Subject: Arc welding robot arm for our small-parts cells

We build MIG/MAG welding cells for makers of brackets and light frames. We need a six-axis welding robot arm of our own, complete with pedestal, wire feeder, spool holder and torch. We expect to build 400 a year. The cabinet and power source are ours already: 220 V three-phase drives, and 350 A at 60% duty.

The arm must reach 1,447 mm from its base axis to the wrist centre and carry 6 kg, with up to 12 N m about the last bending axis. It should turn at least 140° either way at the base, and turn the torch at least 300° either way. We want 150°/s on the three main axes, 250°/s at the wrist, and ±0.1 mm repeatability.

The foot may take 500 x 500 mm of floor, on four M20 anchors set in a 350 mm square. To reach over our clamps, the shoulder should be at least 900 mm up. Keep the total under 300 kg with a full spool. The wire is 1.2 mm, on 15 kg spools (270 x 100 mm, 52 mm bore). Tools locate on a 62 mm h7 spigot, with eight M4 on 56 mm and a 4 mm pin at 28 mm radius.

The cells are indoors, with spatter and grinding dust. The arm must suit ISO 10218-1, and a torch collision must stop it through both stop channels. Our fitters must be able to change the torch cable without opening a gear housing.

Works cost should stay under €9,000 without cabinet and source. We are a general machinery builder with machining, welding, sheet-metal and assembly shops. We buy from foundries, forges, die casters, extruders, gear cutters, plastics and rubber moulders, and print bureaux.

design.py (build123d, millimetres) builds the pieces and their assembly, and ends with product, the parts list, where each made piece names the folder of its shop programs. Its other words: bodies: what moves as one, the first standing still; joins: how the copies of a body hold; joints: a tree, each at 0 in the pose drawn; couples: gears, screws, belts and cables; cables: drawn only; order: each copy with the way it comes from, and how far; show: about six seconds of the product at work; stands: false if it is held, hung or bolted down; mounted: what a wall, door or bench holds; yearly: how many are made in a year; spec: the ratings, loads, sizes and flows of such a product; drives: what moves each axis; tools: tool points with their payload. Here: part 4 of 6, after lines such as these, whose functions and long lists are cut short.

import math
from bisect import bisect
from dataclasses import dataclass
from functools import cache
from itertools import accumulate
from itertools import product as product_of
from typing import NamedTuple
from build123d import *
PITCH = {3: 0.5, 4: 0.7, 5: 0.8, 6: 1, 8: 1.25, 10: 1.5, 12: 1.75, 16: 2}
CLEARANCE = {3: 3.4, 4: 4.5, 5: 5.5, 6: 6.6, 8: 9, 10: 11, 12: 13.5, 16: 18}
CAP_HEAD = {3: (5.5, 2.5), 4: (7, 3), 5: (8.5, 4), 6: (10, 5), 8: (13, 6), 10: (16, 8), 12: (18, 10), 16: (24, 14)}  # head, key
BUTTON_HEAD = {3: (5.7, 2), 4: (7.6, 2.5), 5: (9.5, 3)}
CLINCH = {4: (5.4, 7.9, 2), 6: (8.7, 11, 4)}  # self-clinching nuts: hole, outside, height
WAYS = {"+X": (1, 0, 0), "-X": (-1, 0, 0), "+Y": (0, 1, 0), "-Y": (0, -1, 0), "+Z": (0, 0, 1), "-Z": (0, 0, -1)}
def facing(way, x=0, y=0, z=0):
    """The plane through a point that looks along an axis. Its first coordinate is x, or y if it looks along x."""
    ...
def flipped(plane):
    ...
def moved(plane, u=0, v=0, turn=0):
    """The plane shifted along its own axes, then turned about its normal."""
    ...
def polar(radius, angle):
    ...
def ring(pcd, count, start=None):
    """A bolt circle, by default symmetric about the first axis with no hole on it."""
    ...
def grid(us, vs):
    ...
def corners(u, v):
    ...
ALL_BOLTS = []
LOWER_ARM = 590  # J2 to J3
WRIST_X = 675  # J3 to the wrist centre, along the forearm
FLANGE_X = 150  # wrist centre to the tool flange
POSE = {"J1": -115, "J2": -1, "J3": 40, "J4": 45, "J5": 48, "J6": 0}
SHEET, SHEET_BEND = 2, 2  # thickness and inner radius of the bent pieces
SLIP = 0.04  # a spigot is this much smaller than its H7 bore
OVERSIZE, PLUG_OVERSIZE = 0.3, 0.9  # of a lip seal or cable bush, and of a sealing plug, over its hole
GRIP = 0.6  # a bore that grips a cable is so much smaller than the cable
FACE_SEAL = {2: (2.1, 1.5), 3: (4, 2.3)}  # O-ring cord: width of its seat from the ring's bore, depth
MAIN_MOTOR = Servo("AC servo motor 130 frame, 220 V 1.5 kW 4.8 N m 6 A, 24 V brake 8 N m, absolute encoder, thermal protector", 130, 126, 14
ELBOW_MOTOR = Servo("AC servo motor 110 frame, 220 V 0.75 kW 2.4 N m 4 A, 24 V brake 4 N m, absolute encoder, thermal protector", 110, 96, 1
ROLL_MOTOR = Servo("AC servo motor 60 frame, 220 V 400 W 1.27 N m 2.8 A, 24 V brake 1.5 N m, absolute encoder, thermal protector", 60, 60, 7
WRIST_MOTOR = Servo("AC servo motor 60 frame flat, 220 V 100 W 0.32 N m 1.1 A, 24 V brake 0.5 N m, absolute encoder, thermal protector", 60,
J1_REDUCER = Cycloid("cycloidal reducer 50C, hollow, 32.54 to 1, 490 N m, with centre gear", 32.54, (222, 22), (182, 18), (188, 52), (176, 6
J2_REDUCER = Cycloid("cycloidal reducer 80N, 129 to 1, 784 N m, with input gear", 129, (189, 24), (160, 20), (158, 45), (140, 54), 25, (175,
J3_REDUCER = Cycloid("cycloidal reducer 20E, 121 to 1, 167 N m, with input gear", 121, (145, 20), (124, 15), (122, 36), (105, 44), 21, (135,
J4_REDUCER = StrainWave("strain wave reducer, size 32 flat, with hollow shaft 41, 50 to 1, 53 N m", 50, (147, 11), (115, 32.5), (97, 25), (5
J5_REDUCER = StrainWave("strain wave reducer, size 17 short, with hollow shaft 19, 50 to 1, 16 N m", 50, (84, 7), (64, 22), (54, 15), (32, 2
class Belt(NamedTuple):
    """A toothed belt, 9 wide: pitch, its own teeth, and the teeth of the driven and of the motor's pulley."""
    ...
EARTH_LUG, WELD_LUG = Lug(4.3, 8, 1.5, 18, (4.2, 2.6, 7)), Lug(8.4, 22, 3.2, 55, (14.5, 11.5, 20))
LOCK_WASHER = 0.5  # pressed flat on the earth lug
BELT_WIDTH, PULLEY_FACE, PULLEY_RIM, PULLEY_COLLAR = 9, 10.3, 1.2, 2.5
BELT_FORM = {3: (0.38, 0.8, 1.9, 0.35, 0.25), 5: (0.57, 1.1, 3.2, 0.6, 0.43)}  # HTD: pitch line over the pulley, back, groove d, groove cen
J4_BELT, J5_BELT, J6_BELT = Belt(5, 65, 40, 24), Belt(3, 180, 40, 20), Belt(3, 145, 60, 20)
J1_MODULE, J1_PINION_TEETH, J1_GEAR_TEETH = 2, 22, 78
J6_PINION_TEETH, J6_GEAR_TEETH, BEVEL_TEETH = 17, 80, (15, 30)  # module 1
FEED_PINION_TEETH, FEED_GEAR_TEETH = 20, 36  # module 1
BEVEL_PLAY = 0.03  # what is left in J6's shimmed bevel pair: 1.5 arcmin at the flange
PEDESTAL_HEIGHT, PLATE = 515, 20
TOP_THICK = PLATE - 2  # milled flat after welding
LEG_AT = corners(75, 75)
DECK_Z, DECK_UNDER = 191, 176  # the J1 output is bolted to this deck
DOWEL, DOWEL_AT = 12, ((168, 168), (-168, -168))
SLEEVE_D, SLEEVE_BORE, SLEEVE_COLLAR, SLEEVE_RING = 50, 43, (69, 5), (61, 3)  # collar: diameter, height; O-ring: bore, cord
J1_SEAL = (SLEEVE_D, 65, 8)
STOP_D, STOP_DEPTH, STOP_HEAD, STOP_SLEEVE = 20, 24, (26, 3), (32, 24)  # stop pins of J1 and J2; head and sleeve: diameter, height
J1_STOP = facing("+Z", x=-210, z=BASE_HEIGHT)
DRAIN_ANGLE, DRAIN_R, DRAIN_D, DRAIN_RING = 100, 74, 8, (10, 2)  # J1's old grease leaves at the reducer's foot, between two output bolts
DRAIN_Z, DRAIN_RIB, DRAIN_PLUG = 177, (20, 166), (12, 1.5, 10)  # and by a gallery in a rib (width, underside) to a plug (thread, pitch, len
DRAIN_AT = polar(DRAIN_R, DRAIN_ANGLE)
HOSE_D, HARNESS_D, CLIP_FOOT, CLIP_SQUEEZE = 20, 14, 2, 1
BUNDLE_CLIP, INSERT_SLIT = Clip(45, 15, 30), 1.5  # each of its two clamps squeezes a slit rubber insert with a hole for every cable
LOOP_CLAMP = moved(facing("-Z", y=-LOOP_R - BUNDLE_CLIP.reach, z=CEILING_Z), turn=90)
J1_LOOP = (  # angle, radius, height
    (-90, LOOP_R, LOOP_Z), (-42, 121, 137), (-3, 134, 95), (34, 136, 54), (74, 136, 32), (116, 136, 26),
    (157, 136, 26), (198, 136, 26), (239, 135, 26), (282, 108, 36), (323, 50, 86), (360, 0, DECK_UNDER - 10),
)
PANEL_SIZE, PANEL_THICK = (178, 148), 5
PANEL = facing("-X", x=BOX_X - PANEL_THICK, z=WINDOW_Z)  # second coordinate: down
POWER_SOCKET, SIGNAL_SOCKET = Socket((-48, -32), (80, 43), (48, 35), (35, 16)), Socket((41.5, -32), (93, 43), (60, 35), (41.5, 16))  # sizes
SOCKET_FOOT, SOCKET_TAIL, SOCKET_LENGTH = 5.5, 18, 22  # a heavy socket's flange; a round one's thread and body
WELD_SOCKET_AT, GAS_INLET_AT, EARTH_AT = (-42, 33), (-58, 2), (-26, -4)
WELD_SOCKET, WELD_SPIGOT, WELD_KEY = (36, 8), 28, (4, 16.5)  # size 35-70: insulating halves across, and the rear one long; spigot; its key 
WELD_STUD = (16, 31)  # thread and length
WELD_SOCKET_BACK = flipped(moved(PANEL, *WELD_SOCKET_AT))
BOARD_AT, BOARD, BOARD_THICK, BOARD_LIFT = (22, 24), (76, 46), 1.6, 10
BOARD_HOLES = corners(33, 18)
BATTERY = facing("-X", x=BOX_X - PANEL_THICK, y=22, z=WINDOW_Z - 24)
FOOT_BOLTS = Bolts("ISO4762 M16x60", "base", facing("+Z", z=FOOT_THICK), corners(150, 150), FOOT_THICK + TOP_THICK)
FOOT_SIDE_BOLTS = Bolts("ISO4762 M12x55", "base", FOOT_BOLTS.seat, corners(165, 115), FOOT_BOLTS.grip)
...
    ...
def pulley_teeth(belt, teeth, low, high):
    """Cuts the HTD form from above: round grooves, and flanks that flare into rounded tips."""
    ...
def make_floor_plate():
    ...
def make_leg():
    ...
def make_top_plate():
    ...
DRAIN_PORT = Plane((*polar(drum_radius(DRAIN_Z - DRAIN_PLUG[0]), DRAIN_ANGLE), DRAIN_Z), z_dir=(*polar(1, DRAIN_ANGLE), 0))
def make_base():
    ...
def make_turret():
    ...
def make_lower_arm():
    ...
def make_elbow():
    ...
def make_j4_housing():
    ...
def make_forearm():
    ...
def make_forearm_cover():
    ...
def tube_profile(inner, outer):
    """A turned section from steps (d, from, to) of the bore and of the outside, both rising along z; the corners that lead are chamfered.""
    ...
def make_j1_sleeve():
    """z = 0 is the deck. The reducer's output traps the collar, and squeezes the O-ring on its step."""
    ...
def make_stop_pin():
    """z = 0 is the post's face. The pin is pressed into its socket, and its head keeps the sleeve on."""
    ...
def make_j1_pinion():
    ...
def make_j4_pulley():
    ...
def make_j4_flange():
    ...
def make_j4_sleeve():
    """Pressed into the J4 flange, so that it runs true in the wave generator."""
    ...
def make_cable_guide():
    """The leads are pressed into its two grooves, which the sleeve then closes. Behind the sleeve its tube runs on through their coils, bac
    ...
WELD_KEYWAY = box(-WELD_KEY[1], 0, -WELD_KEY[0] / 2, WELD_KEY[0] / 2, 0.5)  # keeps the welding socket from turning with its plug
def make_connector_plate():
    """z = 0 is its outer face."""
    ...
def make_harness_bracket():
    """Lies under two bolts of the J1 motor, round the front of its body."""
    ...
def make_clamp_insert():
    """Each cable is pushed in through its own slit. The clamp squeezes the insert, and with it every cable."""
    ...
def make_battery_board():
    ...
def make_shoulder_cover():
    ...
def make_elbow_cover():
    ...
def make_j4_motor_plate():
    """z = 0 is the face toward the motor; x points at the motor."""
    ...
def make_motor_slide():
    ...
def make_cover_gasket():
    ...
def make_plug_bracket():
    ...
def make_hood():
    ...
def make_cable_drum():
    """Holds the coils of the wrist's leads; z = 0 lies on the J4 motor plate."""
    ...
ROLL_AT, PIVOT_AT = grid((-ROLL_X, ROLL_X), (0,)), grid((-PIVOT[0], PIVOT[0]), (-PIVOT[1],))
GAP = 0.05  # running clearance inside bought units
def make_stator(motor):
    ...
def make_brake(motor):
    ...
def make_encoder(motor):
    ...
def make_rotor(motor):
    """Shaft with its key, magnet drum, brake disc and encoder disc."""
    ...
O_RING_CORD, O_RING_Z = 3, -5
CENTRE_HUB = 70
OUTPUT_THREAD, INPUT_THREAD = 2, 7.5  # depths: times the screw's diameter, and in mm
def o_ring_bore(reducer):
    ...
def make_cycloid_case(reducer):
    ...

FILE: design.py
def make_cycloid_output(reducer):
    (d, front), back, (pcd, count, thread) = reducer.output, 1 - reducer.spigot[1], reducer.output_bolts
    inner = [(CENTRE_HUB + 2 * GAP, back, 4 - GAP), (CENTRE_HUB + 6 + 2 * GAP, 4 - GAP, 12), (reducer.bore, 12, front)] if reducer is J1_REDUCER else [(reducer.bore + 14, back, -4), (reducer.bore, -4, front)]
    with BuildPart() as carrier:
        spin(tube_profile(inner, [(d - 8, back, back + 6), (d - 14, back + 6, GAP), (d - SLIP, GAP, front)]))
        rod(thread, front - OUTPUT_THREAD * thread, front, at=ring(pcd, count, 0), mode=Mode.SUBTRACT)
        if reducer is J1_REDUCER:  # the grease's way past the discs and the crank bearings
            rod(DRAIN_D, back, front, at=(polar(DRAIN_R, -DRAIN_ANGLE),), mode=Mode.SUBTRACT)
    return carrier.part


def make_input_gear(motor, reducer, end):
    """Slides on the motor's shaft, against its collar; z = 0 is the motor's flange."""
    (d, length), start = motor.shaft, motor.spigot[1] + 3
    with BuildPart() as gear:
        spin(tube_profile([(d, start, length), (CLEARANCE[6], length, end)], [(d + 12, start, length + 6), (reducer.bore - 1, length + 6, end)]))
        keyway(d, motor.key, start, length)
    return gear.part


def make_centre_gear():
    """Runs in the reducer at its foot, and in the turret's bearing at its top."""
    teeth, seat, (d, _, width) = TURRET_Z - J1_TEETH_Z, TURRET_Z - J1_BEARING_Z, J1_BEARING
    low = teeth - J1_FACE + 2
    outer = [(d, seat - width, seat), (d + 5, seat, low), (J1_MODULE * (J1_GEAR_TEETH + 2), low, teeth), (CENTRE_HUB, teeth, 4), (CENTRE_HUB + 6, 4, 12 - GAP)]
    with BuildPart() as gear:
        spin(tube_profile([(SLEEVE_D + 3, seat - width, low), (J1_REDUCER.bore, low, 12 - GAP)], outer))
        gear_teeth(J1_MODULE, J1_GEAR_TEETH, low, teeth)
    return gear.part


def make_wave_housing(unit):
    (d, thick), (body, back), (output, front), shaft = unit.flange, unit.spigot, unit.output, unit.bore + 6
    with BuildPart() as housing:
        spin(tube_profile([(shaft + 2 * GAP, -back, 2), (output + 2 * GAP, 2, front - 4)], [(body - SLIP, -back, 0), (d, 0, thick), (body, thick, front - 4)]))
        rod(CLEARANCE[unit.case_bolts[2]], 0, thick, at=ring(*unit.case_bolts[:2]), mode=Mode.SUBTRACT)
    return housing.part


def make_wave_output(unit):
    (d, front), (pcd, count, thread) = unit.output, unit.output_bolts
    with BuildPart() as output:
        spin(tube_profile([(unit.bore + 6 + 2 * GAP, 2 + GAP, front)], [(d - SLIP, 2 + GAP, front)]))
        rod(thread, front - OUTPUT_THREAD * thread, front, at=ring(pcd, count), mode=Mode.SUBTRACT)
    return output.part


def make_wave_input(unit):
    (d, back), end, (pcd, count, thread) = unit.shaft, unit.output[1] - 2, unit.input_bolts
    lip = CROSS_BEARINGS_Y[0] - J5_SEAT.origin.Y
    inner = [(unit.bore - 0.01, -back, lip), (unit.bore - 1.4, lip, end)] if unit is J5_REDUCER else [(unit.bore, -back, end)]
    with BuildPart() as shaft:
        spin(tube_profile(inner, [(d - SLIP, -back, -unit.spigot[1] - GAP), (unit.bore + 6, -unit.spigot[1] - GAP, end)]))
        rod(thread, -back, INPUT_THREAD - back, at=ring(pcd, count, 0), mode=Mode.SUBTRACT)
    return shaft.part


# ---------------------------------------------------------------- bought units: belts, pulleys, bevel gears, bearings and seals


def make_belt(belt):
    """The driven pulley turns about the origin, the motor's at +x; the width is centred on z = 0."""
    land, back, d, *_ = BELT_FORM[belt.pitch]
    big, small, centres = belt.radius(belt.driven), belt.radius(belt.driver), belt.centres
    lean = math.asin((big - small) / centres)
    run, wrap = centres * math.cos(lean), small * (math.pi - 2 * lean)

    def point(s, out):
        """The point s along the pitch line, clockwise from the top of the driven pulley, and out beyond it."""
        if s < run:
            return (big + out) * math.sin(lean) + s * math.cos(lean), (big + out) * math.cos(lean) - s * math.sin(lean)
        if s < run + wrap:
            u, v = polar(small + out, math.degrees(math.pi / 2 - lean - (s - run) / small))
            return centres + u, v
        if s < 2 * run + wrap:
            u, v = point(2 * run + wrap - s, out)
            return u, -v
        return polar(big + out, math.degrees(lean - math.pi / 2 - (s - 2 * run - wrap) / big))

    tooth = ((-0.45 * d, -land), (-0.25 * d, -land - 0.45 * d), (0.25 * d, -land - 0.45 * d), (0.45 * d, -land))
    start = -big * (math.pi / 2 + lean) % belt.pitch  # a tooth lies on the -x side of the driven pulley
    inside = [point((start + k * belt.pitch + along) % (belt.teeth * belt.pitch), out) for k in range(belt.teeth) for along, out in tooth]
    with BuildPart() as loop:
        pad(Plane.XY.offset(-BELT_WIDTH / 2), [(0, 0, big + back), (centres, 0, small + back)], BELT_WIDTH)
        extrude(Pos(0, 0, -BELT_WIDTH / 2) * Face(Wire.make_polygon(inside)), amount=BELT_WIDTH, dir=(0, 0, 1), mode=Mode.SUBTRACT)
    return loop.part


class Pulley(NamedTuple):
    """A flanged pulley; the belt runs on z = 0 and the hub lies below. A key toward +x drives it, and a set screw toward -x keeps it in line."""

    belt: Belt
    teeth: int
    bore: int
    key: int
    hub: int
    hub_length: float
    flanges: int = 2

    @property
    def screw_z(self):
        return 3 - PULLEY_FACE / 2 - PULLEY_RIM - self.hub_length


J4_DRIVER = Pulley(J4_BELT, J4_BELT.driver, ROLL_MOTOR.shaft[0], ROLL_MOTOR.key, 26, 7, 1)  # open in front, so that it slides into its belt
J5_DRIVER, J6_DRIVER = (Pulley(belt, belt.driver, WRIST_MOTOR.shaft[0], WRIST_MOTOR.key, 16, length) for belt, length in ((J5_BELT, 6), (J6_BELT, 14)))
J6_DRIVEN = Pulley(J6_BELT, J6_BELT.driven, PULLEY_KEY.d, PULLEY_KEY.width, 20, 7)


def make_pulley(pulley):
    d, half = 2 * pulley_radius(pulley.belt, pulley.teeth), PULLEY_FACE / 2
    side, low = half + PULLEY_RIM, pulley.screw_z - 3
    outer = [(pulley.hub, low, -side), (d + 4.5, -side, -half), (d, -half, half), (d + 4.5, half, side)][: 2 + pulley.flanges]
    with BuildPart() as wheel:
        spin(tube_profile([(pulley.bore + 0.02, low, outer[-1][2])], outer))
        pulley_teeth(pulley.belt, pulley.teeth, -half, half)
        keyway(pulley.bore, pulley.key, low, side)
        rod(SET_SCREW, 0, pulley.hub, facing("-X", z=pulley.screw_z), mode=Mode.SUBTRACT)
    return wheel.part


def make_bevel(k):
    """The bevel pinion (0) or gear (1), module 1: apex at the origin, hub below, a tooth and the pin's hole or the keyway along x."""
    teeth, mate, (bore_d, hub, length) = BEVEL_TEETH[k], BEVEL_TEETH[1 - k], BEVEL_HUBS[k]
    cone, toe = math.atan2(teeth, mate), 0.7
    virtual = teeth / 2 / math.cos(cone)

    def heel(height, side=0):
        return Vector(teeth / 2 + height * math.cos(cone), side, height * math.sin(cone) - mate / 2)

    def flank(height, way):
        r = virtual + height
        roll = math.acos(min(virtual * math.cos(math.radians(20)) / r, 1))
        half = (math.pi / 2 + BEVEL_PLAY / 2) / (2 * virtual) - math.tan(math.radians(20)) + math.radians(20) + math.tan(roll) - roll
        return heel(r * math.cos(half) - virtual, way * r * math.sin(half))

    rim = [(p.X, p.Z) for p in (heel(-1.5) * toe, heel(1) * toe, heel(1), heel(-1.5))]
    gap = [flank(h, way) for way in (1, -1) for h in (-1.25, -0.5, 0, 0.5, 1.3)[::way]]
    cutter = Solid.make_loft([Wire.make_polygon([p * size for p in gap]) for size in (0.6, 1.1)], ruled=True)
    with BuildPart() as gear:
        spin([(BEVEL_PILOT / 2, rim[0][1]), *rim, (hub / 2, rim[3][1] - 4 * k), (hub / 2, 1.5 - length), (hub / 2 - 1.3 * k, 1 - length), (hub / 2 - 1.3 * k, -length), (BEVEL_PILOT / 2, -length)])
        add([Rot(0, 0, 360 * (n + 0.5) / teeth) * cutter for n in range(teeth)], mode=Mode.SUBTRACT)
        rod(bore_d + 0.02, -length, 0 if k else BEVEL_FLOOR, mode=Mode.SUBTRACT)
        if k:
            keyway(bore_d, BEVEL_KEY.width, -length, 0)
            rod(END_WASHER[1] + 1, -BEVEL_SEAT, 0, mode=Mode.SUBTRACT)
        else:
            rod(SPRING_PIN[0], -hub - 1, 1, BEVEL_PIN, mode=Mode.SUBTRACT)
    return gear.part


def make_ring(inner, outer, width):
    """A bearing ring, a whole small bearing or a washer."""
    with BuildPart() as hoop:
        spin([(inner / 2, 0), (outer / 2, 0), (outer / 2, width), (inner / 2, width)])
    return hoop.part


def make_bearing(sizes, part):
    """The inner (0) or outer (1) ring, with the rolling elements."""
    inner, outer, width = sizes
    split = inner + (0.32 if outer < 40 else 0.48) * (outer - inner)
    inner, outer = ((inner, split), (split + 2 * GAP, outer))[part]
    return make_round([(inner, 0, width)], [(outer, 0, width)])


def make_lip_seal(shaft, outer, width):
    """The open side, with the lip, lies on z = 0 and faces the grease."""
    r, outer = shaft / 2, outer + OVERSIZE
    with BuildPart() as seal:
        spin([(outer / 2, 0), (outer / 2, width), (r + 1, width), (r - 0.2, 2), (r + 1.5, 1), (r + 2.5, width - 1.5), (outer / 2 - 1.5, width - 1.5), (outer / 2 - 1.5, 0)])
    return seal.part


def make_o_ring(bore_d, cord):
    with BuildPart() as o_ring:
        Torus((bore_d + cord) / 2, cord / 2)
    return o_ring.part


# ---------------------------------------------------------------- bought units: fasteners and fittings


@cache
def make_screw(size):
    """Cap, button-head and set screws; z = 0 is the face that bears, or a set screw's top."""
    d, length = map(int, size.split(" M")[1].split("x"))
    tip = min(0.6 * PITCH[d], 0.6)
    shank = [(0, -length), (d / 2 - tip, -length), (d / 2, tip - length), (d / 2, 0)]
    with BuildPart() as screw:
        if size.startswith("ISO4762"):
            head, key = CAP_HEAD[d]
            spin([*shank, (head / 2, 0), (head / 2, 0.9 * d), (0.45 * head, d), (0, d)])
            hexagon(key, 0.45 * d, d, Mode.SUBTRACT)
        elif size.startswith("ISO7380"):
            head, key = BUTTON_HEAD[d]
            spin([*shank, (head / 2, 0), (head / 2, 0.1 * d), (0.4 * head, 0.4 * d, d / 2), (0.2 * head, 0.55 * d), (0, 0.55 * d)])
            hexagon(key, 0.15 * d, d, Mode.SUBTRACT)
        else:
            spin([*shank, (0, 0)])
            hexagon(d / 2, -1.5, 0, Mode.SUBTRACT)
    return screw.part


def make_dog_screw():
    """z = 0 is the tip of its dog point."""
    with BuildPart() as screw:
        spin([(0, 0), (SPACER_GROOVE[1] / 2, 0), (SPACER_GROOVE[1] / 2, 2), (SET_SCREW / 2, 2.7), (SET_SCREW / 2, 8), (0, 8)])
        hexagon(SET_SCREW / 2, 6, 8, Mode.SUBTRACT)
    return screw.part


def make_key(key):
    with BuildPart() as bar:
        pad(Plane.XY, key.circles, key.width)
    return bar.part


def make_spring_pin():
    """Drawn as it sits in its hole, with its slot facing along the shaft."""
    d, length, wall, gap = SPRING_PIN
    with BuildPart() as pin:
        spin([(d / 2 - wall, 0), ((d - wall) / 2, 0), (d / 2, -wall), (d / 2, wall - length), ((d - wall) / 2, -length), (d / 2 - wall, -length)])
        pad(Plane.XY, box(-gap / 2, gap / 2, -d, 0), -length, mode=Mode.SUBTRACT)
    return pin.part


def make_circlip():
    (root, thick, _), lugs = CIRCLIP, corners(3.8, 12.6)[::2]
    with BuildPart() as clip:
        rod(root + 4.4, 0, thick, at=((0, 0.6),))
        rod(4.2, 0, thick, at=lugs)
        rod(root, 0, thick, mode=Mode.SUBTRACT)
        rod(2, 0, thick, at=lugs, mode=Mode.SUBTRACT)
        pad(Plane.XY, box(-1.8, 1.8, -root, 0), thick, mode=Mode.SUBTRACT)
    return clip.part


def make_nut(d, flats, height):
    with BuildPart() as nut:
        hexagon(flats, 0, height)
        spin([(d / 2, 0), (flats / 2, 0), (0.6 * flats, 0.06 * flats), (0.6 * flats, height - 0.06 * flats), (flats / 2, height), (d / 2, height)], mode=Mode.INTERSECT)
    return nut.part


def make_clinch_nut(d):
    hole, outside, height = CLINCH[d]
    with BuildPart() as nut:
        spin([(d / 2, -0.9), (hole / 2, -0.9), (hole / 2, 0), (outside / 2, 0), (outside / 2, height), (d / 2, height)])
    return nut.part


def make_round(inner, outer, key=0):
    """A bought round piece from the steps of its bore and outside, with a hexagon socket in its top if key is given."""
    with BuildPart() as piece:
        spin(tube_profile(inner or [(0, outer[0][1], outer[-1][2])], outer))
        if key:
            hexagon(key, outer[-1][2] - 4, outer[-1][2], Mode.SUBTRACT)
    return piece.part


def make_pin(d, length):
    return make_round([], [(d, 0, length)])


def make_shoulder_screw(d, length):
    return make_round([], [(6, -11, 0), (d - 0.04, 0, length), (13, length, length + 5.5)], 4)

def make_hole_plug(d):
    """A rubber cap that is pushed into a hole."""
    return make_round([(d - 4, -5, -0.5), (0, -0.5, 1.5)], [(d + PLUG_OVERSIZE, -5, 0), (d + 4, 0, 1.5)])


def make_conduit_fitting():
    """z = 0 is the wall's outer face; the conduit leaves along +z, through a tapered sleeve."""
    r, seat = FITTING_THREAD / 2, COLLAR[2]
    with BuildPart() as fitting:
        spin([(2, -FITTING_TAIL), (r, -FITTING_TAIL), (r, seat), (11, seat), (11, 21, 1), (9, 21), (5.8, FITTING_LENGTH), (2, FITTING_LENGTH)])
    return fitting.part


def make_wire_inlet():
    """Screws on the conduit's fitting in place of a nut; its hardened trumpet gathers the wire from the whole coil."""
    r = FITTING_THREAD / 2
    with BuildPart() as inlet:
        spin([(r, 0), (11, 0), (11, INLET_LENGTH, 0.5), (2, INLET_LENGTH, 7.5), (2, INLET_FLOOR), (r, INLET_FLOOR)])
        for angle in (0, 180):  # spanner flats
            pad(moved(Plane.XY, turn=angle), box(9.5, 12, -8, 8), 10, mode=Mode.SUBTRACT)
    return inlet.part


def plug_socket(plane):
    """Takes the nose of a torch cable's plug, whose shoulder lies on the plane; a set screw from -x holds it by its groove."""
    (d, length), r = PLUG_NOSE, PLUG_NOSE[0] / 2
    spin([(0, -length), (r, -length), (r, -LEAD_IN), (r + LEAD_IN, 0), (0, 0)], plane, mode=Mode.SUBTRACT)
    rod(SET_SCREW, 0, d, Plane(plane.location * facing("-X", z=PLUG_GROOVE[2]).location), mode=Mode.SUBTRACT)


CONNECTOR_SOCKET, SWIVEL_SOCKET = facing("+Z", z=TORCH_SLEEVE - CABLE_PLUG[1]), facing("-Z", z=SWIVEL_SOCKET_X)


def make_cable_plug():
    """z = 0 is its shoulder, and the cable leaves along +z. The nose's contact band, gas seal, key and four signal pins are left out."""
    (d, length), (nose, reach), (root, width, z) = CABLE_PLUG, PLUG_NOSE, PLUG_GROOVE
    with BuildPart() as plug:
        spin(tube_profile([(4, -reach, length)], [(nose - SLIP, -reach, 0), (d, 0, length)]))
        turned_groove(nose, root, z, width)
    return plug.part


def make_torch_connector():
    """z = 0 is the wall's outer face and y points up. Three screws in the insulating flange take the torch cable's twist; the lug bolts to the brass tail."""
    front, (u, v, mouth) = CONNECTOR_SOCKET.origin.Z, LOOP_SOCKET.origin
    (rim, thick), (up, out), half = OUTLET_FLANGE, TAIL_BOLT, WELD_LUG.width / 2 + 1
    back, end, side = -SHEET - thick, DRIVE.origin.X + BLOCK_X[1] + 1 - FEEDER_X[1], facing("+X", x=TAIL_Y[0])
    tail = polygon((10, back), (10, end), (-14, end), (-14, out - half), (up - half, out - half, 4), (up - half, out + half, 4), (-10, out + half), (-10, back))
    with BuildPart() as connector:
        spin(tube_profile([(0, back, front)], [(rim, back, -SHEET), (OUTLET_D, -SHEET, 28), (32, 28, front)]))
        pad(Plane.XY.offset(back), [(u, v, LOOP_SOCKET_D / 2 + 1), (u / 2, v / 2, 9)], thick)
        rod(LOOP_SOCKET_D, mouth - back, 0, LOOP_SOCKET)
        rod(LOOP_SOCKET_D - 4, -4, 0, LOOP_SOCKET, mode=Mode.SUBTRACT)
        plug_socket(CONNECTOR_SOCKET)
        pad(side, tail, TAIL_Y[1] - TAIL_Y[0])
        rod(4, end, front, mode=Mode.SUBTRACT)
        rod(FEEDER_LUG_BOLT.d, 0, TAIL_Y[1] - TAIL_Y[0], side, (TAIL_BOLT,), Mode.SUBTRACT)
        rod(CONNECTOR_SCREWS.d, back, -SHEET, at=CONNECTOR_SCREWS.at, mode=Mode.SUBTRACT)
    return connector.part


def make_foot_bush():
    d, length, rim, thick = FOOT_BUSH
    return make_round([(FEEDER_BOLTS.d + 0.2, -length, thick)], [(d, -length, 0), (rim, 0, thick)])


def make_insulating_bush():
    return make_round([(FITTING_THREAD + 0.2, 0.2 - SHEET, COLLAR[2])], [(FITTING_HOLE - 0.4, 0.2 - SHEET, 0), (COLLAR[1], 0, COLLAR[2])])


def make_panel_socket(thread, d):
    return make_round([(thread / 3, -SOCKET_TAIL, SOCKET_LENGTH - 8), (0.6 * d, SOCKET_LENGTH - 8, SOCKET_LENGTH)], [(thread, -SOCKET_TAIL, 0), (d + 4, 0, 3), (d, 3, SOCKET_LENGTH)])


def make_welding_socket():
    """The brass socket in its front insulating half, whose keyed spigot lines the plate's hole."""
    (thread, length), spigot = WELD_STUD, 0.5 - PANEL_THICK
    with BuildPart() as socket:
        spin(tube_profile([(0, -length, SOCKET_LENGTH)], [(thread, -length, spigot), (WELD_SPIGOT, spigot, 0), (WELD_SOCKET[0], 0, SOCKET_LENGTH)]))
        pad(Plane.XY, WELD_KEYWAY, spigot)
        rod(13, 0, SOCKET_LENGTH, mode=Mode.SUBTRACT)
        rod(SOCKET_LUG_BOLT.d, -length, 15 - length, mode=Mode.SUBTRACT)
    return socket.part


def make_heavy_socket(size):
    (length, width), half = size.cut, size.cut[0] / 2 + 2
    with BuildPart() as socket:
        pad(Plane.XY, panel(*size.flange, 4), SOCKET_FOOT)
        pad(Plane.XY, panel(length + 12, size.flange[1] - 1, 4), 29, edge=1)
        pad(Plane.XY, panel(length - 1, width - 1, 2), -SOCKET_TAIL)
        pad(Plane.XY.offset(29), polygon((-half, -17), (half - 6, -17), (half, -11), (half, 17), (-half, 17)), -12, mode=Mode.SUBTRACT)  # one corner keys the plug
        rod(CLEARANCE[SOCKET_SCREWS.d], 0, SOCKET_FOOT, at=corners(*size.holes), mode=Mode.SUBTRACT)
    return socket.part


def make_lug(lug):
    """The palm lies on z = 0; the wire leaves along +x."""
    (d, bore_d, length), half = lug.barrel, lug.width / 2
    mouth, crimp = facing("+X", x=lug.length - half, z=d / 2), panel(d, d, 0.45 * d)
    with BuildPart() as terminal:
        pad(Plane.XY, [(0, 0, half), (half, -half, 0), (half, half, 0)], lug.thick)
        flat_end = facing("+X", x=half, z=lug.thick / 2) * outline(panel(lug.width, lug.thick, 0.2 * lug.thick))
        loft([flat_end, mouth.offset(-length) * outline(crimp)])
        pad(mouth, crimp, -length)
        rod(bore_d, -length, 0, mouth, mode=Mode.SUBTRACT)
        rod(lug.hole, 0, lug.thick, mode=Mode.SUBTRACT)
    return terminal.part


def make_battery_box():
    with BuildPart() as battery:
        pad(Plane.XY, panel(72, 42, 4), 22, edge=2)
        pad(Plane.XY, panel(90, 12, 4), BATTERY_SCREWS.grip)
        rod(CLEARANCE[3], 0, BATTERY_SCREWS.grip, at=BATTERY_SCREWS.at, mode=Mode.SUBTRACT)
    return battery.part


def make_hose_clip(size, screws):
    """z = 0 lies on the wall, the hose runs along y. The screw draws the band's two legs together; band, legs and lining are drawn as one."""
    axis, half = facing("+Y", x=-size.reach, z=size.bore / 2 + CLIP_FOOT), size.width / 2
    with BuildPart() as clip:
        pad(Plane.XY, [(3 - size.reach, half, 0), (3 - size.reach, -half, 0), (0, 0, half)], CLIP_FOOT)
        rod(size.bore + 3.6, -half, half, axis)
        rod(size.bore, -half, half, axis, mode=Mode.SUBTRACT)
        rod(CLEARANCE[screws.d], 0, CLIP_FOOT, mode=Mode.SUBTRACT)
    return clip.part


# ---------------------------------------------------------------- bought units: torch, feeder and spool


def make_collision_mount():
    """z = 0 lies on the insulator: flange, bellows, sprung body, and the holder that takes the neck."""
    r, end, thick = MOUNT_D / 2, MOUNT_END - INSULATOR_THICK, MOUNT_SCREWS.grip
    pilot, race, floor = MOUNT_SPIGOT[0] / 2, SWIVEL_D / 2 + GAP, SWIVEL_X[1] - FLANGE_X - INSULATOR_THICK + GAP
    inside = [(8, end), (8, end - 16), (3, end - 16), (3, floor), (race, floor), (race, MOUNT_SPIGOT[1] + 0.5), (pilot, MOUNT_SPIGOT[1] + 0.5), (pilot, 0)]
    bellows = [p for z in (20, 28, 36) for p in ((r, z - 3), (r - 3, z), (r, z + 3))]
    with BuildPart() as mount:
        spin([(INSULATOR_D / 2 - 1, 0), (INSULATOR_D / 2 - 1, thick), (r, thick), *bellows, (r, 78), (r - 1.5, 78), (r - 1.5, 81), (r, 81), (r - 2, 100, 3), (17, 104), (17, 110), (19, 110), (18, end, 3), *inside])
        rod(CLEARANCE[MOUNT_SCREWS.d], 0, thick, at=MOUNT_SCREWS.at, mode=Mode.SUBTRACT)
        rod(4, 0, thick, at=MOUNT_PIN, mode=Mode.SUBTRACT)
        side = Plane((0, 0, MOUNT_CLAMP[1]), z_dir=(*polar(1, MOUNT_CLAMP[0]), 0))
        spin([(0, r - 1.5), (4.25, r - 1.5, 0.5), (4.25, r - 6.5), (6, r - 6.5), (6, r + 1), (0, r + 1)], side, mode=Mode.SUBTRACT)
        pad(side.offset(r - 4), polygon(*ring(4.6, 6, 0)), 3, mode=Mode.SUBTRACT)
        rod(4, 0, (MOUNT_LEAD[1] - MOUNT_LEAD[0]).length, Plane(MOUNT_LEAD[0], z_dir=MOUNT_LEAD[1] - MOUNT_LEAD[0]), mode=Mode.SUBTRACT)
    return mount.part


def make_torch_swivel():
    """The still half of the torch's rotary union for current, gas, wire and the collision loops. The cable plugs into it, so J6 doesn't twist the cable."""
    with BuildPart() as swivel:
        spin(tube_profile([(CABLE_PLUG[0] + 0.4, SWIVEL_X[0], SWIVEL_SOCKET_X), (6, SWIVEL_SOCKET_X, SWIVEL_X[1])], [(SWIVEL_D, *SWIVEL_X)]))
        plug_socket(SWIVEL_SOCKET)
        for x in SLIP_RINGS_X:
            turned_groove(SWIVEL_D, SWIVEL_D - 1, x, 2)
    return swivel.part


NECK_TIP = Pos(NECK_RADIUS, 0, NECK_STRAIGHT) * Rot(0, NECK_ANGLE, 0) * Pos(-NECK_RADIUS, 0, NECK_END)


def make_torch_neck():
    with BuildPart() as neck:
        spin([(3, -14), (8, -14), (8, 0), (13, 0), (13, 16, 2), (NECK_D / 2, 16), (NECK_D / 2, NECK_STRAIGHT), (3, NECK_STRAIGHT)])
        with BuildSketch(Plane.XY.offset(NECK_STRAIGHT)):
            Circle(NECK_D / 2)
            Circle(3, mode=Mode.SUBTRACT)
        revolve(axis=Axis((NECK_RADIUS, 0, NECK_STRAIGHT), (0, 1, 0)), revolution_arc=NECK_ANGLE)
        spin([(3, -NECK_END), (NECK_D / 2, -NECK_END), (NECK_D / 2, 0), (8, 0), (8, 14), (6, 18), (6, 44), (3, 44)], Plane(NECK_TIP))
    return neck.part


def make_nozzle():
    with BuildPart() as nozzle:
        spin([(8, 0), (12, 0), (12, 48, 20), (9.5, NOZZLE_LENGTH), (8, NOZZLE_LENGTH), (10, 48), (10, 16), (8, 14)])
    return nozzle.part


def make_feed_motor():
    """z = 0 is the gearhead's face."""
    with BuildPart() as motor:
        spin(tube_profile([(0, -56, -20), (FEED_SHAFT + 2 * GAP, -20, 3)], [(40, -56, -46), (96, -46, -20), (52, -20, 0), (23.8, 0, 3)]))
        rod(4, -8, 0, at=FEED_MOTOR_SCREWS.at, mode=Mode.SUBTRACT)
    return motor.part


def make_feed_shaft():
    with BuildPart() as shaft:
        rod(FEED_SHAFT - 0.02, GAP - 20, DRIVE_THICK + 21)
        pad(Plane.XY.offset(DRIVE_THICK + 10), box(-10, FLAT - FEED_SHAFT / 2, -10, 10), 12, mode=Mode.SUBTRACT)
    return shaft.part


def make_feed_roll():
    """Has a 40 degree vee on each side of its middle; when one is worn, the roll is turned over."""
    (bore_d, d, width), slope = ROLL, math.tan(math.radians(20))
    apex, root = WIRE_UP - WIRE_D / 2 / math.sin(math.radians(20)), d / 2 - WIRE_D
    with BuildPart() as roll:
        spin(tube_profile([(bore_d, 0, width)], [(d, 0, width)]))
        for z in (WIRE_OFF - ROLL_Z, width + ROLL_Z - WIRE_OFF):
            spin([(r, z + side * (r - apex) * slope) for r, side in ((root, -1), (d / 2, -1), (d / 2, 1), (root, 1))], mode=Mode.SUBTRACT)
        keyway(bore_d, ROLL_KEY.width, 0, width)
    return roll.part


def make_gas_valve():
    ports = facing("+Y", z=10)
    with BuildPart() as valve:
        pad(Plane.XY, panel(28, 22, 2), 20)
        pad(Plane.XY.offset(20), panel(26, 26, 4), 26, edge=2)
        rod(11, -20, 20, ports)
        spin([(0, -20), (3, -20), (3, -12), (2, -12), (2, 12), (3, 12), (3, 20), (0, 20)], ports, mode=Mode.SUBTRACT)
        rod(4, 0, 8, at=VALVE_SCREWS.at, mode=Mode.SUBTRACT)
    return valve.part


def make_hinge_leaf(moving):
    """The pin lies along z. The fixed leaf hangs down the case's side, the moving one lies on the cover; a heel stops it."""
    holes = grid((0,), (-LEAF_HOLES[0], LEAF_HOLES[0]))
    with BuildPart() as leaf:
        if moving:
            pad(Plane.XY.offset(-60), box(7, 26, -3, LEAF - 3), 120)
            cut_holes(facing("+Y", x=LEAF_HOLES[1], y=LEAF - 3), CLEARANCE[4], holes, LEAF)
            for low in (-39.8, 0.2):
                pad(Plane.XY.offset(low + 10), polygon((0, -3), (8, -3), (8, -2), (0, -2)), 19.6)
                rod(6, low + 10, low + 29.6)
                pad(moved(Plane.XY.offset(low + 10), turn=-HINGE_OPENS), box(0, 2, -9, 0), 19.6)
            rod(3 + 2 * GAP, -60, 60, mode=Mode.SUBTRACT)
        else:
            pad(Plane.XY.offset(-60), box(3 - LEAF, 3, -26, -7), 120)
            cut_holes(facing("+X", x=3, y=-LEAF_HOLES[1]), CLEARANCE[4], holes, LEAF)
            for low, high in ((-60, -30), (-10, 10), (30, 60)):
                pad(Plane.XY.offset(low), box(2, 3, -8, 0), high - low)
                rod(6, low, high)
            rod(3, -60, 60)
    return leaf.part


def make_cover_catch():
    """A flush pull with a magnet in its back, which holds on the case's lip; two barbs snap behind the cover."""
    side = LATCH_CUT[0] / 2 - 0.15
    with BuildPart() as catch:
        pad(Plane.XY, panel(LATCH_CUT[0] + 5, LATCH_CUT[1] + 5, 3), 1.5)
        pad(Plane.XY, panel(2 * side, LATCH_CUT[1] - 0.3, 2), LIP_Y - FEEDER_Y[1])
        pad(Plane.XZ.offset(-6), polygon((-side - 0.75, -SHEET), (side + 0.75, -SHEET), (side, -SHEET - 4), (-side, -SHEET - 4)), 12)
        pad(Plane.XY.offset(1.5), panel(13, 18, 2, (0, 6)), -6, mode=Mode.SUBTRACT)
    return catch.part


SPOOL_TOP = SPOOL_LIFT + SPOOL_WIDTH


def make_spool_spindle():
    with BuildPart() as spindle:
        spin(tube_profile([(0, GUARD_WALL, SPOOL_TOP)], [(56, GUARD_WALL, SPOOL_LIFT - 3), (25, SPOOL_LIFT - 3, SPOOL_TOP - 8), (34, SPOOL_TOP - 8, SPOOL_TOP)]))
        rod(SPINDLE_SCREWS.d, GUARD_WALL, SPOOL_LIFT - 3, at=SPINDLE_SCREWS.at, mode=Mode.SUBTRACT)
    return spindle.part


def make_spool_hub():
    low, end = SPOOL_LIFT - 3, SPOOL_TOP + 12
    with BuildPart() as hub:
        spin(tube_profile([(25 + 2 * GAP, low, SPOOL_TOP - 8), (38, SPOOL_TOP - 8, end)], [(110, low, SPOOL_LIFT), (SPOOL_BORE - 0.4, SPOOL_LIFT, SPOOL_TOP), (48, SPOOL_TOP, end)]))
        rod(10, SPOOL_LIFT, SPOOL_LIFT + 12, at=((44.5, 0),))  # drive pin
    return hub.part


def make_spool_nut():
    with BuildPart() as nut:
        spin([(24, 0), (36, 0), (36, 14, 2), (0, 14), (0, 12.5), (24, 12.5)])
        rod(18, 3, 14, at=ring(78, 8), mode=Mode.SUBTRACT)
    return nut.part


def make_spool():
    r, core = SPOOL_D / 2, SPOOL_CORE
    with BuildPart() as spool:
        spin([(SPOOL_BORE / 2, 0), (r, 0), (r, 5), (core, 5), (core, SPOOL_WIDTH - 5), (r, SPOOL_WIDTH - 5), (r, SPOOL_WIDTH), (SPOOL_BORE / 2, SPOOL_WIDTH)])
        spin([(38, 16), (56, 16), (56, SPOOL_WIDTH), (38, SPOOL_WIDTH)], mode=Mode.SUBTRACT)
        for k in range(12):  # fields between the ribs of the flange
            field = polygon(*[(*polar(radius, 30 * k + angle), 3) for radius, angle in ((66, -13), (r - 6, -14), (r - 6, 14), (66, 13))])
            pad(Plane.XY.offset(SPOOL_WIDTH), field, -2.5, mode=Mode.SUBTRACT)
        rod(11, 0, 16, at=((44.5, 0),), mode=Mode.SUBTRACT)
    return spool.part


def make_wire_coil():
    return make_ring(2 * SPOOL_CORE, COIL_D, SPOOL_WIDTH - 10)


def make_buffer():
    return make_round([(10.4, 0, J3_BUFFER_BOLTS.grip), (17, J3_BUFFER_BOLTS.grip, BUFFER_LENGTH)], [(BUFFER_D, 0, BUFFER_LENGTH)])


def make_cable_bush(hole, bore_d, rim):
    """Its slit, by which it goes round the cable, is left out."""
    return make_round([(bore_d, -GROMMET_WALL, 2.5)], [(hole + OVERSIZE, -GROMMET_WALL, 0), (rim, 0, 2.5)])


def make_lead_bush():
    """Grips each of the wrist's leads in a flared bore of its own. Its slits are left out."""
    with BuildPart() as bush:
        add(make_cable_bush(LEAD_HOLE, 0, 24))
        for lead in WRIST_LEADS:
            r = (lead.d - GRIP) / 2
            spin([(0, -GROMMET_WALL), (r + 0.6, -GROMMET_WALL), (r, 1 - GROMMET_WALL), (r, -1), (r + 1.5, 2.5), (0, 2.5)], at=((lead.bush, 0),), mode=Mode.SUBTRACT)
    return bush.part


def make_grommet(hole, bore_d):
    return make_round([(bore_d, -SHEET - 2.2, 2.2)], [(1.08 * hole, -SHEET - 2.2, -SHEET), (hole, -SHEET, 0), (hole + 7, 0, 2.2)])


def make_hose_gland():
    """z = 0 is the wall's outer face. Two screws draw the saddle onto the hose's jacket; saddle and screws are drawn as one with the body."""
    (d, _, length), (low, high), body, way, tight = GLAND_THREAD, GLAND_SADDLE, 14, HOSE_D / 2 + 1, (HOSE_D - GRIP) / 2
    with BuildPart() as gland:
        hexagon(GLAND_NUT[0], 0, GLAND_HEXAGON)
        spin([(0, -length), (d / 2 - LEAD_IN, -length), (d / 2, LEAD_IN - length), (d / 2, 0), (0, 0)])
        rod(2 * way, -length, GLAND_HEXAGON, mode=Mode.SUBTRACT)
        with BuildSketch(Plane.XY.offset(GLAND_HEXAGON)):
            Circle(body)
            Circle(way, mode=Mode.SUBTRACT)
        revolve(axis=Axis((-GLAND_BEND, 0, GLAND_HEXAGON), (0, -1, 0)), revolution_arc=GLAND_ANGLE)
        spin([(0, 0), (body, 0), (body, high + 2), (17, GLAND_LENGTH, 1), (0, GLAND_LENGTH)], GLAND_HEAD)
        pad(GLAND_HEAD.offset(low), panel(42, 12, 3), high - low)
        rod(7, 6, 9, Plane(GLAND_HEAD.location * facing("+Y", z=(low + high) / 2).location), grid((-16, 16), (0,)))
        spin([(0, 0), (way, 0), (way, low - 1), (tight, low), (tight, high), (way, high + 4), (14.5, GLAND_LENGTH), (0, GLAND_LENGTH)], GLAND_HEAD, mode=Mode.SUBTRACT)
    return gland.part


def make_grease_plug():
    return make_round([], [(10, -8, 0), (14, 0, 3)], 5)


def make_drain_plug():
    d, _, length = DRAIN_PLUG
    return make_round([], [(d, -length, 0)], 6)


def make_thumb_screw():
    return make_round([], [(5, -45, 0), (10, 0, 7.5), (20, 7.5, 11.5)])


# ---------------------------------------------------------------- places in the product


def on(frame, plane, lift=0):
    return frame * plane.offset(lift).location


def each(frame, plane, at, lift=0):
    return [on(frame, moved(plane, *place), lift) for place in at]


def seats(size):
    return [place for bolts in ALL_BOLTS if bolts.size == size for place in each(FRAMES[bolts.body], bolts.seat, bolts.at)]


def squeezed(frame, plane, o_ring):
    """Where a face seal lies, in its seat under the plane."""
    return on(frame, plane, -FACE_SEAL[o_ring[1]][1] / 2)


def behind(place, depth):
    """For a nut or washer on the far side of a wall."""
    return place * Rot(180, 0, 0) * Pos(0, 0, depth)


def clinch_seats(d):
    return [behind(place, SHEET) for bolts in CLINCHED if bolts.d == d for place in each(FRAMES[bolts.body], bolts.mouth, bolts.at)]


def set_screw_seat(place, z, shaft_d, flat=0):
    """A set screw, 4 long, whose point bears on the shaft or on its flat."""
    return on(place, facing("-X", x=flat - shaft_d / 2 - 4, z=z))


def slack_loop():
    """Planes square to the bundle, from the base's clamp round the base to the J1 sleeve.

    The bundle is 1.25 m long between its clamps and untwisted at J1's zero, so the end of the range twists it 130 degrees a metre.
    """
    spots = [Vector(*polar(r, angle), z) for angle, r, z in J1_LOOP]
    ways = [Vector(WAYS["+X"]), *((c - a).normalized() for a, c in zip(spots, spots[2:])), Vector(WAYS["+Z"])]
    planes, across = [], Vector(WAYS["+X"])
    for k in reversed(range(len(spots))):
        across -= ways[k] * across.dot(ways[k])
        planes.insert(0, moved(Plane(spots[k], x_dir=across, z_dir=ways[k]), turn=POSE["J1"] * k / (len(spots) + 1)))
    return planes

J1_SHAFT, J4_SHAFT, J6_SHAFT = moved(J1_MOTOR, turn=180 / J1_PINION_TEETH), moved(J4_MOTOR, turn=J4_BELT.driver_turn), moved(J6_MOTOR, turn=J6_BELT.driver_turn)
J2_OUTPUT, J3_OUTPUT = facing("-Y", y=J2_SEAT.origin.Y), facing("-Y", y=J3_SEAT.origin.Y, z=LOWER_ARM)
J4_BELT_PLANE = J4_AXIS.offset(J4_BELT_X)
J4_DRIVER_AT = on(ELBOW, J4_SHAFT, J4_BELT_X - J4_REAR + J4_PLATE_THICK)
J5_BELT_PLANE, J6_BELT_PLANE = (moved(facing("-Y", WRIST_X, y), turn=180) for y in (J5_BELT_Y, J6_BELT_Y))
J5_DRIVER_AT, J6_DRIVER_AT = on(FOREARM, flipped(J5_MOTOR), J5_BELT_Y - DECK_Y), on(FOREARM, J6_SHAFT, DECK_Y - J6_BELT_Y)
CROSS_AT = on(WRIST, moved(facing("+Y", y=-J6_CENTRES), turn=180))
J6_DRIVEN_AT = CROSS_AT * Pos(0, 0, J6_BELT_Y + J6_CENTRES)
CROSS_BEARINGS_AT = [on(WRIST, facing("-Y", y=y)) for y in CROSS_BEARINGS_Y]
PINION_AT, BEVEL_GEAR_AT = on(WRIST, moved(PINION_AXIS, turn=180)), on(WRIST, moved(flipped(PINION_AXIS), turn=180))
PINION_BEARINGS_AT = [on(WRIST, PINION_AXIS, x) for x in PINION_BEARINGS_X]
ALONG = facing("+X")
GEAR_SPRINGS_AT = [on(on(FLANGE, moved(ALONG, turn=angle), J6_GEAR_X - J6_GEAR_THICK - FLANGE_X), facing("+Y", GEAR_SPRING_R), -GEAR_SPRING[4] / 2) for angle in GEAR_SPRING_ANGLES]
TORCH_AT = on(FLANGE, moved(ALONG, turn=TORCH_TURN), MOUNT_END)
BOARD_PLANE = BOARD_SCREWS.seat.offset(-BOARD_LIFT - BOARD_THICK)
ARM_PLANES = (flipped(DRIVE).offset(-ARM_THICK / 2), moved(DRIVE, turn=180).offset(ARM_THICK / 2))
KNOB_SEAT, KNOB_AT = facing("+Z", *DRIVE.offset(ARM_THICK / 2).origin).offset(ARM_TOP), grid((KNOB_X, -KNOB_X), (0,))
ROLLS_AT = [on(ELBOW, moved(DRIVE, *place, 180 / FEED_GEAR_TEETH)) for place in ROLL_AT]
OUTLET_AT = on(on(TURRET, OUTLET), facing("+X", x=OUTLET_R[1], z=WIRE_LIFT))
STOPS_AT = [on(BASE, J1_STOP), on(TURRET, J2_STOP)]
CONNECTORS_AT = {connector: on(ELBOW, moved(PLUG_FACE, *connector.at)) for connector in CONNECTORS}
LUGS_AT = [on(ELBOW, FEEDER_LUG_BOLT.mouth), on(BASE, SOCKET_LUG_BOLT.mouth)]
FITTINGS_AT = [on(ELBOW, WIRE_IN), OUTLET_AT]
CABLE_PLUGS_AT = [on(on(ELBOW, WIRE_OUT), CONNECTOR_SOCKET), on(on(WRIST, ALONG), SWIVEL_SOCKET)]
FITTING_NUTS_AT = [on(BASE, flipped(moved(PANEL, *GAS_INLET_AT)), PANEL_THICK), behind(FITTINGS_AT[0], SHEET + COLLAR[2])]
UNDER_PLATE = facing("-Z", z=-TOP_THICK)

if __name__ == "__main__":
    make_stator, make_brake, make_encoder, make_rotor, make_nut = map(cache, (make_stator, make_brake, make_encoder, make_rotor, make_nut))
    wrist_bodies = [on(FOREARM, J5_MOTOR_BODY), on(FOREARM, J6_MOTOR)]
    main_motors, wrist_motors = [on(TURRET, J1_MOTOR), on(TURRET, J2_MOTOR)], [on(FOREARM, J5_MOTOR), on(FOREARM, J6_MOTOR)]
    assembly = Compound(children=[
        Pos(0, 0, 0) * make_floor_plate(),  # Floor plate-1
        *[Pos(x, y, PLATE) * make_leg() for x, y in LEG_AT],  # Leg
        BASE * make_top_plate(),  # Top plate-1
        *[place * make_pin(DOWEL, 24) for place in each(BASE, Plane.XY, DOWEL_AT, -12)],  # Base dowel
        BASE * make_base(),  # Base-1
        on(BASE, Plane.XY, DECK_Z) * make_j1_sleeve(),  # J1 sleeve-1
        squeezed(BASE, Plane.XY.offset(DECK_Z), SLEEVE_RING) * make_o_ring(*SLEEVE_RING),  # Sleeve O-ring-1
        squeezed(BASE, facing("+Z", *DRAIN_AT, DECK_Z), DRAIN_RING) * make_o_ring(*DRAIN_RING),  # Drain O-ring-1
        on(BASE, DRAIN_PORT) * make_drain_plug(),  # Drain plug-1
        on(BASE, PANEL) * make_connector_plate(),  # Connector plate-1
        on(BASE, moved(PANEL, *POWER_SOCKET.at)) * make_heavy_socket(POWER_SOCKET),  # Heavy socket-1
        on(BASE, moved(PANEL, *SIGNAL_SOCKET.at)) * make_heavy_socket(SIGNAL_SOCKET),  # Signal socket-1
        on(BASE, moved(PANEL, *WELD_SOCKET_AT)) * make_welding_socket(),  # Welding socket-1
        on(BASE, WELD_SOCKET_BACK, PANEL_THICK) * make_ring(WELD_STUD[0] + 0.4, *WELD_SOCKET),  # Socket insulator-1
        on(BASE, moved(PANEL, *GAS_INLET_AT)) * make_panel_socket(12, 16),  # Gas inlet-1
        on(BASE, EARTH_SCREW.mouth) * make_lug(EARTH_LUG),  # Earth lug-1
        on(BASE, EARTH_SCREW.mouth, EARTH_LUG.thick) * make_ring(EARTH_LUG.hole, EARTH_LUG.width, LOCK_WASHER),  # Lock washer-1
        *[place * make_ring(3, 4.2, BOARD_LIFT) for place in each(BASE, BOARD_PLANE, BOARD_HOLES)],  # Standoff
        on(BASE, BOARD_PLANE, BOARD_LIFT) * make_battery_board(),  # Battery board-1
        on(BASE, BATTERY) * make_battery_box(),  # Battery box-1
        TURRET * make_turret(),  # Turret-1
        on(TURRET, J1_SEAT) * make_cycloid_case(J1_REDUCER),  # J1 reducer case-1
        on(BASE, J1_SEAT) * make_cycloid_output(J1_REDUCER),  # J1 reducer output-1
        on(TURRET, J1_SEAT) * make_centre_gear(),  # J1 centre gear-1
        on(TURRET, Plane.XY, J1_BEARING_Z) * make_bearing(J1_BEARING, 0),  # J1 bearing inner-1
        on(TURRET, Plane.XY, J1_BEARING_Z) * make_bearing(J1_BEARING, 1),  # J1 bearing outer-1
        on(TURRET, J1_SEAT, O_RING_Z) * make_o_ring(o_ring_bore(J1_REDUCER), O_RING_CORD),  # J1 O-ring-1
        on(TURRET, Plane.XY, J1_MOTOR_Z - J1_SEAL[2]) * make_lip_seal(*J1_SEAL),  # J1 lip seal-1
        *[place * make_stator(MAIN_MOTOR) for place in main_motors],  # Main stator
        *[place * make_brake(MAIN_MOTOR) for place in main_motors],  # Main brake
        *[squeezed(TURRET, flipped(plane), MAIN_MOTOR.o_ring) * make_o_ring(*MAIN_MOTOR.o_ring) for plane in (J1_MOTOR, J2_MOTOR)],  # Main motor O-ring
        *[place * make_encoder(MAIN_MOTOR) for place in main_motors],  # Main encoder
        *[on(TURRET, plane) * make_rotor(MAIN_MOTOR) for plane in (J1_SHAFT, J2_MOTOR)],  # Main rotor
        on(TURRET, J1_SHAFT) * make_j1_pinion(),  # J1 pinion-1
        on(TURRET, J1_SHAFT, J1_PINION_END) * make_ring(CLEARANCE[6], 28, J1_WASHER),  # J1 end washer-1
        TURRET * make_harness_bracket(),  # Harness bracket-1
        on(TURRET, moved(BUNDLE_CLAMP, BUNDLE_CLIP.reach)) * make_hose_clip(BUNDLE_CLIP, CLAMP_SCREW),  # Harness clamp-1
        on(BASE, LOOP_CLAMP) * make_hose_clip(BUNDLE_CLIP, LOOP_CLAMP_SCREW),  # Harness clamp-2
        *[place * make_clamp_insert() for place in (on(TURRET, Plane.XY, BUNDLE_Z), on(BASE, slack_loop()[0]))],  # Clamp insert
        on(TURRET, J2_SEAT) * make_cycloid_case(J2_REDUCER),  # J2 reducer case-1
        on(LOWER, J2_OUTPUT) * make_cycloid_output(J2_REDUCER),  # J2 reducer output-1
        on(TURRET, J2_MOTOR) * make_input_gear(MAIN_MOTOR, J2_REDUCER, J2_PINION_END),  # J2 input gear-1
        on(TURRET, J2_SEAT, O_RING_Z) * make_o_ring(o_ring_bore(J2_REDUCER), O_RING_CORD),  # J2 O-ring-1
        LOWER * make_lower_arm(),  # Lower arm-1
        *[squeezed(LOWER, hub.offset(-HUB_PILOT), HUB_RING) * make_o_ring(*HUB_RING) for hub in (J2_HUB, J3_HUB)],  # Hub O-ring
        on(LOWER, J2_COVER) * make_shoulder_cover(),  # Shoulder cover-1
        on(LOWER, J3_COVER) * make_elbow_cover(),  # Elbow cover-1
        *[place * make_hole_plug(CORE_HOLE) for place in each(LOWER, CORE_HOLE_FACE, CORE_HOLE_AT)],  # Core plug
        *[place * make_hose_clip(HOSE_CLIP, CLIP_SCREWS) for place in each(LOWER, CLIP_FACE, CLIP_AT)],  # Hose clip
        ELBOW * make_elbow(),  # Elbow-1
        on(ELBOW, J3_SEAT) * make_cycloid_case(J3_REDUCER),  # J3 reducer case-1
        on(LOWER, J3_OUTPUT) * make_cycloid_output(J3_REDUCER),  # J3 reducer output-1
        on(ELBOW, J3_MOTOR) * make_input_gear(ELBOW_MOTOR, J3_REDUCER, J3_PINION_END),  # J3 input gear-1
        on(ELBOW, J3_SEAT, O_RING_Z) * make_o_ring(o_ring_bore(J3_REDUCER), O_RING_CORD),  # J3 O-ring-1
        squeezed(ELBOW, flipped(J3_MOTOR), ELBOW_MOTOR.o_ring) * make_o_ring(*ELBOW_MOTOR.o_ring),  # J3 motor O-ring-1
        on(ELBOW, J3_MOTOR) * make_stator(ELBOW_MOTOR),  # J3 stator-1
        on(ELBOW, J3_MOTOR) * make_brake(ELBOW_MOTOR),  # J3 brake-1
        on(ELBOW, J3_MOTOR) * make_encoder(ELBOW_MOTOR),  # J3 encoder-1
        on(ELBOW, J3_MOTOR) * make_rotor(ELBOW_MOTOR),  # J3 rotor-1
        *[place * make_stop_pin() for place in STOPS_AT],  # Stop pin
        *[place * make_ring(STOP_D, *STOP_SLEEVE) for place in STOPS_AT],  # Stop sleeve
        *[place * make_buffer() for place in each(ELBOW, J3_BUFFER_FACE, J3_BUFFERS)],  # Buffer
        *[place * make_grease_plug() for place in each(TURRET, J1_PLUG_FACE, J1_PLUGS) + each(TURRET, flipped(J2_MOTOR), J2_PLUGS) + each(ELBOW, flipped(J3_MOTOR), J3_PLUGS)],  # Grease plug
        *[on(LOWER, seat) * make_grease_plug() for seat in HUB_DRAINS],  # Grease plug
        *[place * make_cable_bush(GROMMET_HOLE, HARNESS_D, 37) for place in (*(on(LOWER, seat) for seat in ARM_GROMMETS), on(ELBOW, WEB_GROMMET), on(ELBOW, SHELF_GROMMET))],  # Cable bush
        *[place * make_pin(NOSE_DOWEL, 24) for place in each(ELBOW, NOSE_BOLTS.mouth, NOSE_DOWELS, -12)],  # Nose dowel
        ELBOW * make_j4_housing(),  # J4 housing-1
        on(ELBOW, J4_SEAT) * make_wave_housing(J4_REDUCER),  # J4 reducer case-1
        on(FOREARM, ALONG, J4_SEAT_X) * make_wave_output(J4_REDUCER),  # J4 reducer output-1
        on(ELBOW, J4_SEAT) * make_wave_input(J4_REDUCER),  # J4 wave generator-1
        on(ELBOW, J4_PULLEY) * make_j4_pulley(),  # J4 pulley-1
        on(ELBOW, J4_BELT_PLANE) * make_belt(J4_BELT),  # J4 belt-1
        J4_DRIVER_AT * make_pulley(J4_DRIVER),  # J4 motor pulley-1
        on(ELBOW, J4_AXIS, J4_REAR - J4_PLATE_THICK) * make_j4_motor_plate(),  # J4 motor plate-1
        each(ELBOW, flipped(J4_AXIS), [(u, -v) for u, v in BELT_WINDOW_AT], J4_PLATE_THICK - J4_REAR)[0] * make_hole_plug(BELT_WINDOW),  # Belt plug-1
        on(ELBOW, J4_MOTOR_BODY) * make_stator(ROLL_MOTOR),  # J4 stator-1
        on(ELBOW, J4_MOTOR_BODY) * make_brake(ROLL_MOTOR),  # J4 brake-1
        on(ELBOW, J4_MOTOR_BODY) * make_encoder(ROLL_MOTOR),  # J4 encoder-1
        on(ELBOW, J4_SHAFT) * make_rotor(ROLL_MOTOR),  # J4 rotor-1
        on(ELBOW, J4_BACK, J4_PLATE_THICK) * make_cable_drum(),  # Cable drum-1
        ELBOW * make_plug_bracket(),  # Plug bracket-1
        CONNECTORS_AT[WRIST_SIGNAL] * make_panel_socket(*WRIST_SIGNAL[1:3]),  # Round connector-1
        CONNECTORS_AT[WRIST_POWER] * make_panel_socket(*WRIST_POWER[1:3]),  # Wrist power connector-1
        CONNECTORS_AT[J4_SIGNAL] * make_panel_socket(*J4_SIGNAL[1:3]),  # J4 signal connector-1
        CONNECTORS_AT[J4_POWER] * make_panel_socket(*J4_POWER[1:3]),  # J4 power connector-1
        *[behind(CONNECTORS_AT[c], SHEET) * make_nut(c.thread, *c.nut) for c in (WRIST_SIGNAL, J4_SIGNAL)],  # Panel nut M12
        behind(CONNECTORS_AT[J4_POWER], SHEET) * make_nut(J4_POWER.thread, *J4_POWER.nut),  # Panel nut M17-1
        behind(CONNECTORS_AT[WRIST_POWER], SHEET) * make_nut(WRIST_POWER.thread, *WRIST_POWER.nut),  # Panel nut M23-1
        ELBOW * make_hood(),  # Hood-1
        on(FOREARM, ALONG, J4_OUTPUT_X) * make_j4_flange(),  # J4 flange-1
        on(FOREARM, ALONG, J4_OUTPUT_X) * make_j4_sleeve(),  # J4 sleeve-1
        on(FOREARM, ALONG, J4_OUTPUT_X) * make_cable_guide(),  # Cable guide-1
        FOREARM * make_forearm(),  # Forearm-1
        on(FOREARM, LEAD_WAY) * make_lead_bush(),  # Lead bush-1
        on(FOREARM, DECK) * make_cover_gasket(),  # Cover gasket-1
        FOREARM * make_forearm_cover(),  # Forearm cover-1
        *[place * make_motor_slide() for place in wrist_motors],  # Motor slide
        *[place * make_stator(WRIST_MOTOR) for place in wrist_bodies],  # Wrist stator
        *[place * make_brake(WRIST_MOTOR) for place in wrist_bodies],  # Wrist brake
        *[place * make_encoder(WRIST_MOTOR) for place in wrist_bodies],  # Wrist encoder
        *[on(FOREARM, plane) * make_rotor(WRIST_MOTOR) for plane in (J5_MOTOR, J6_SHAFT)],  # Wrist rotor
        J5_DRIVER_AT * make_pulley(J5_DRIVER),  # J5 motor pulley-1
        on(FOREARM, J5_BELT_PLANE) * make_belt(J5_BELT),  # J5 belt-1
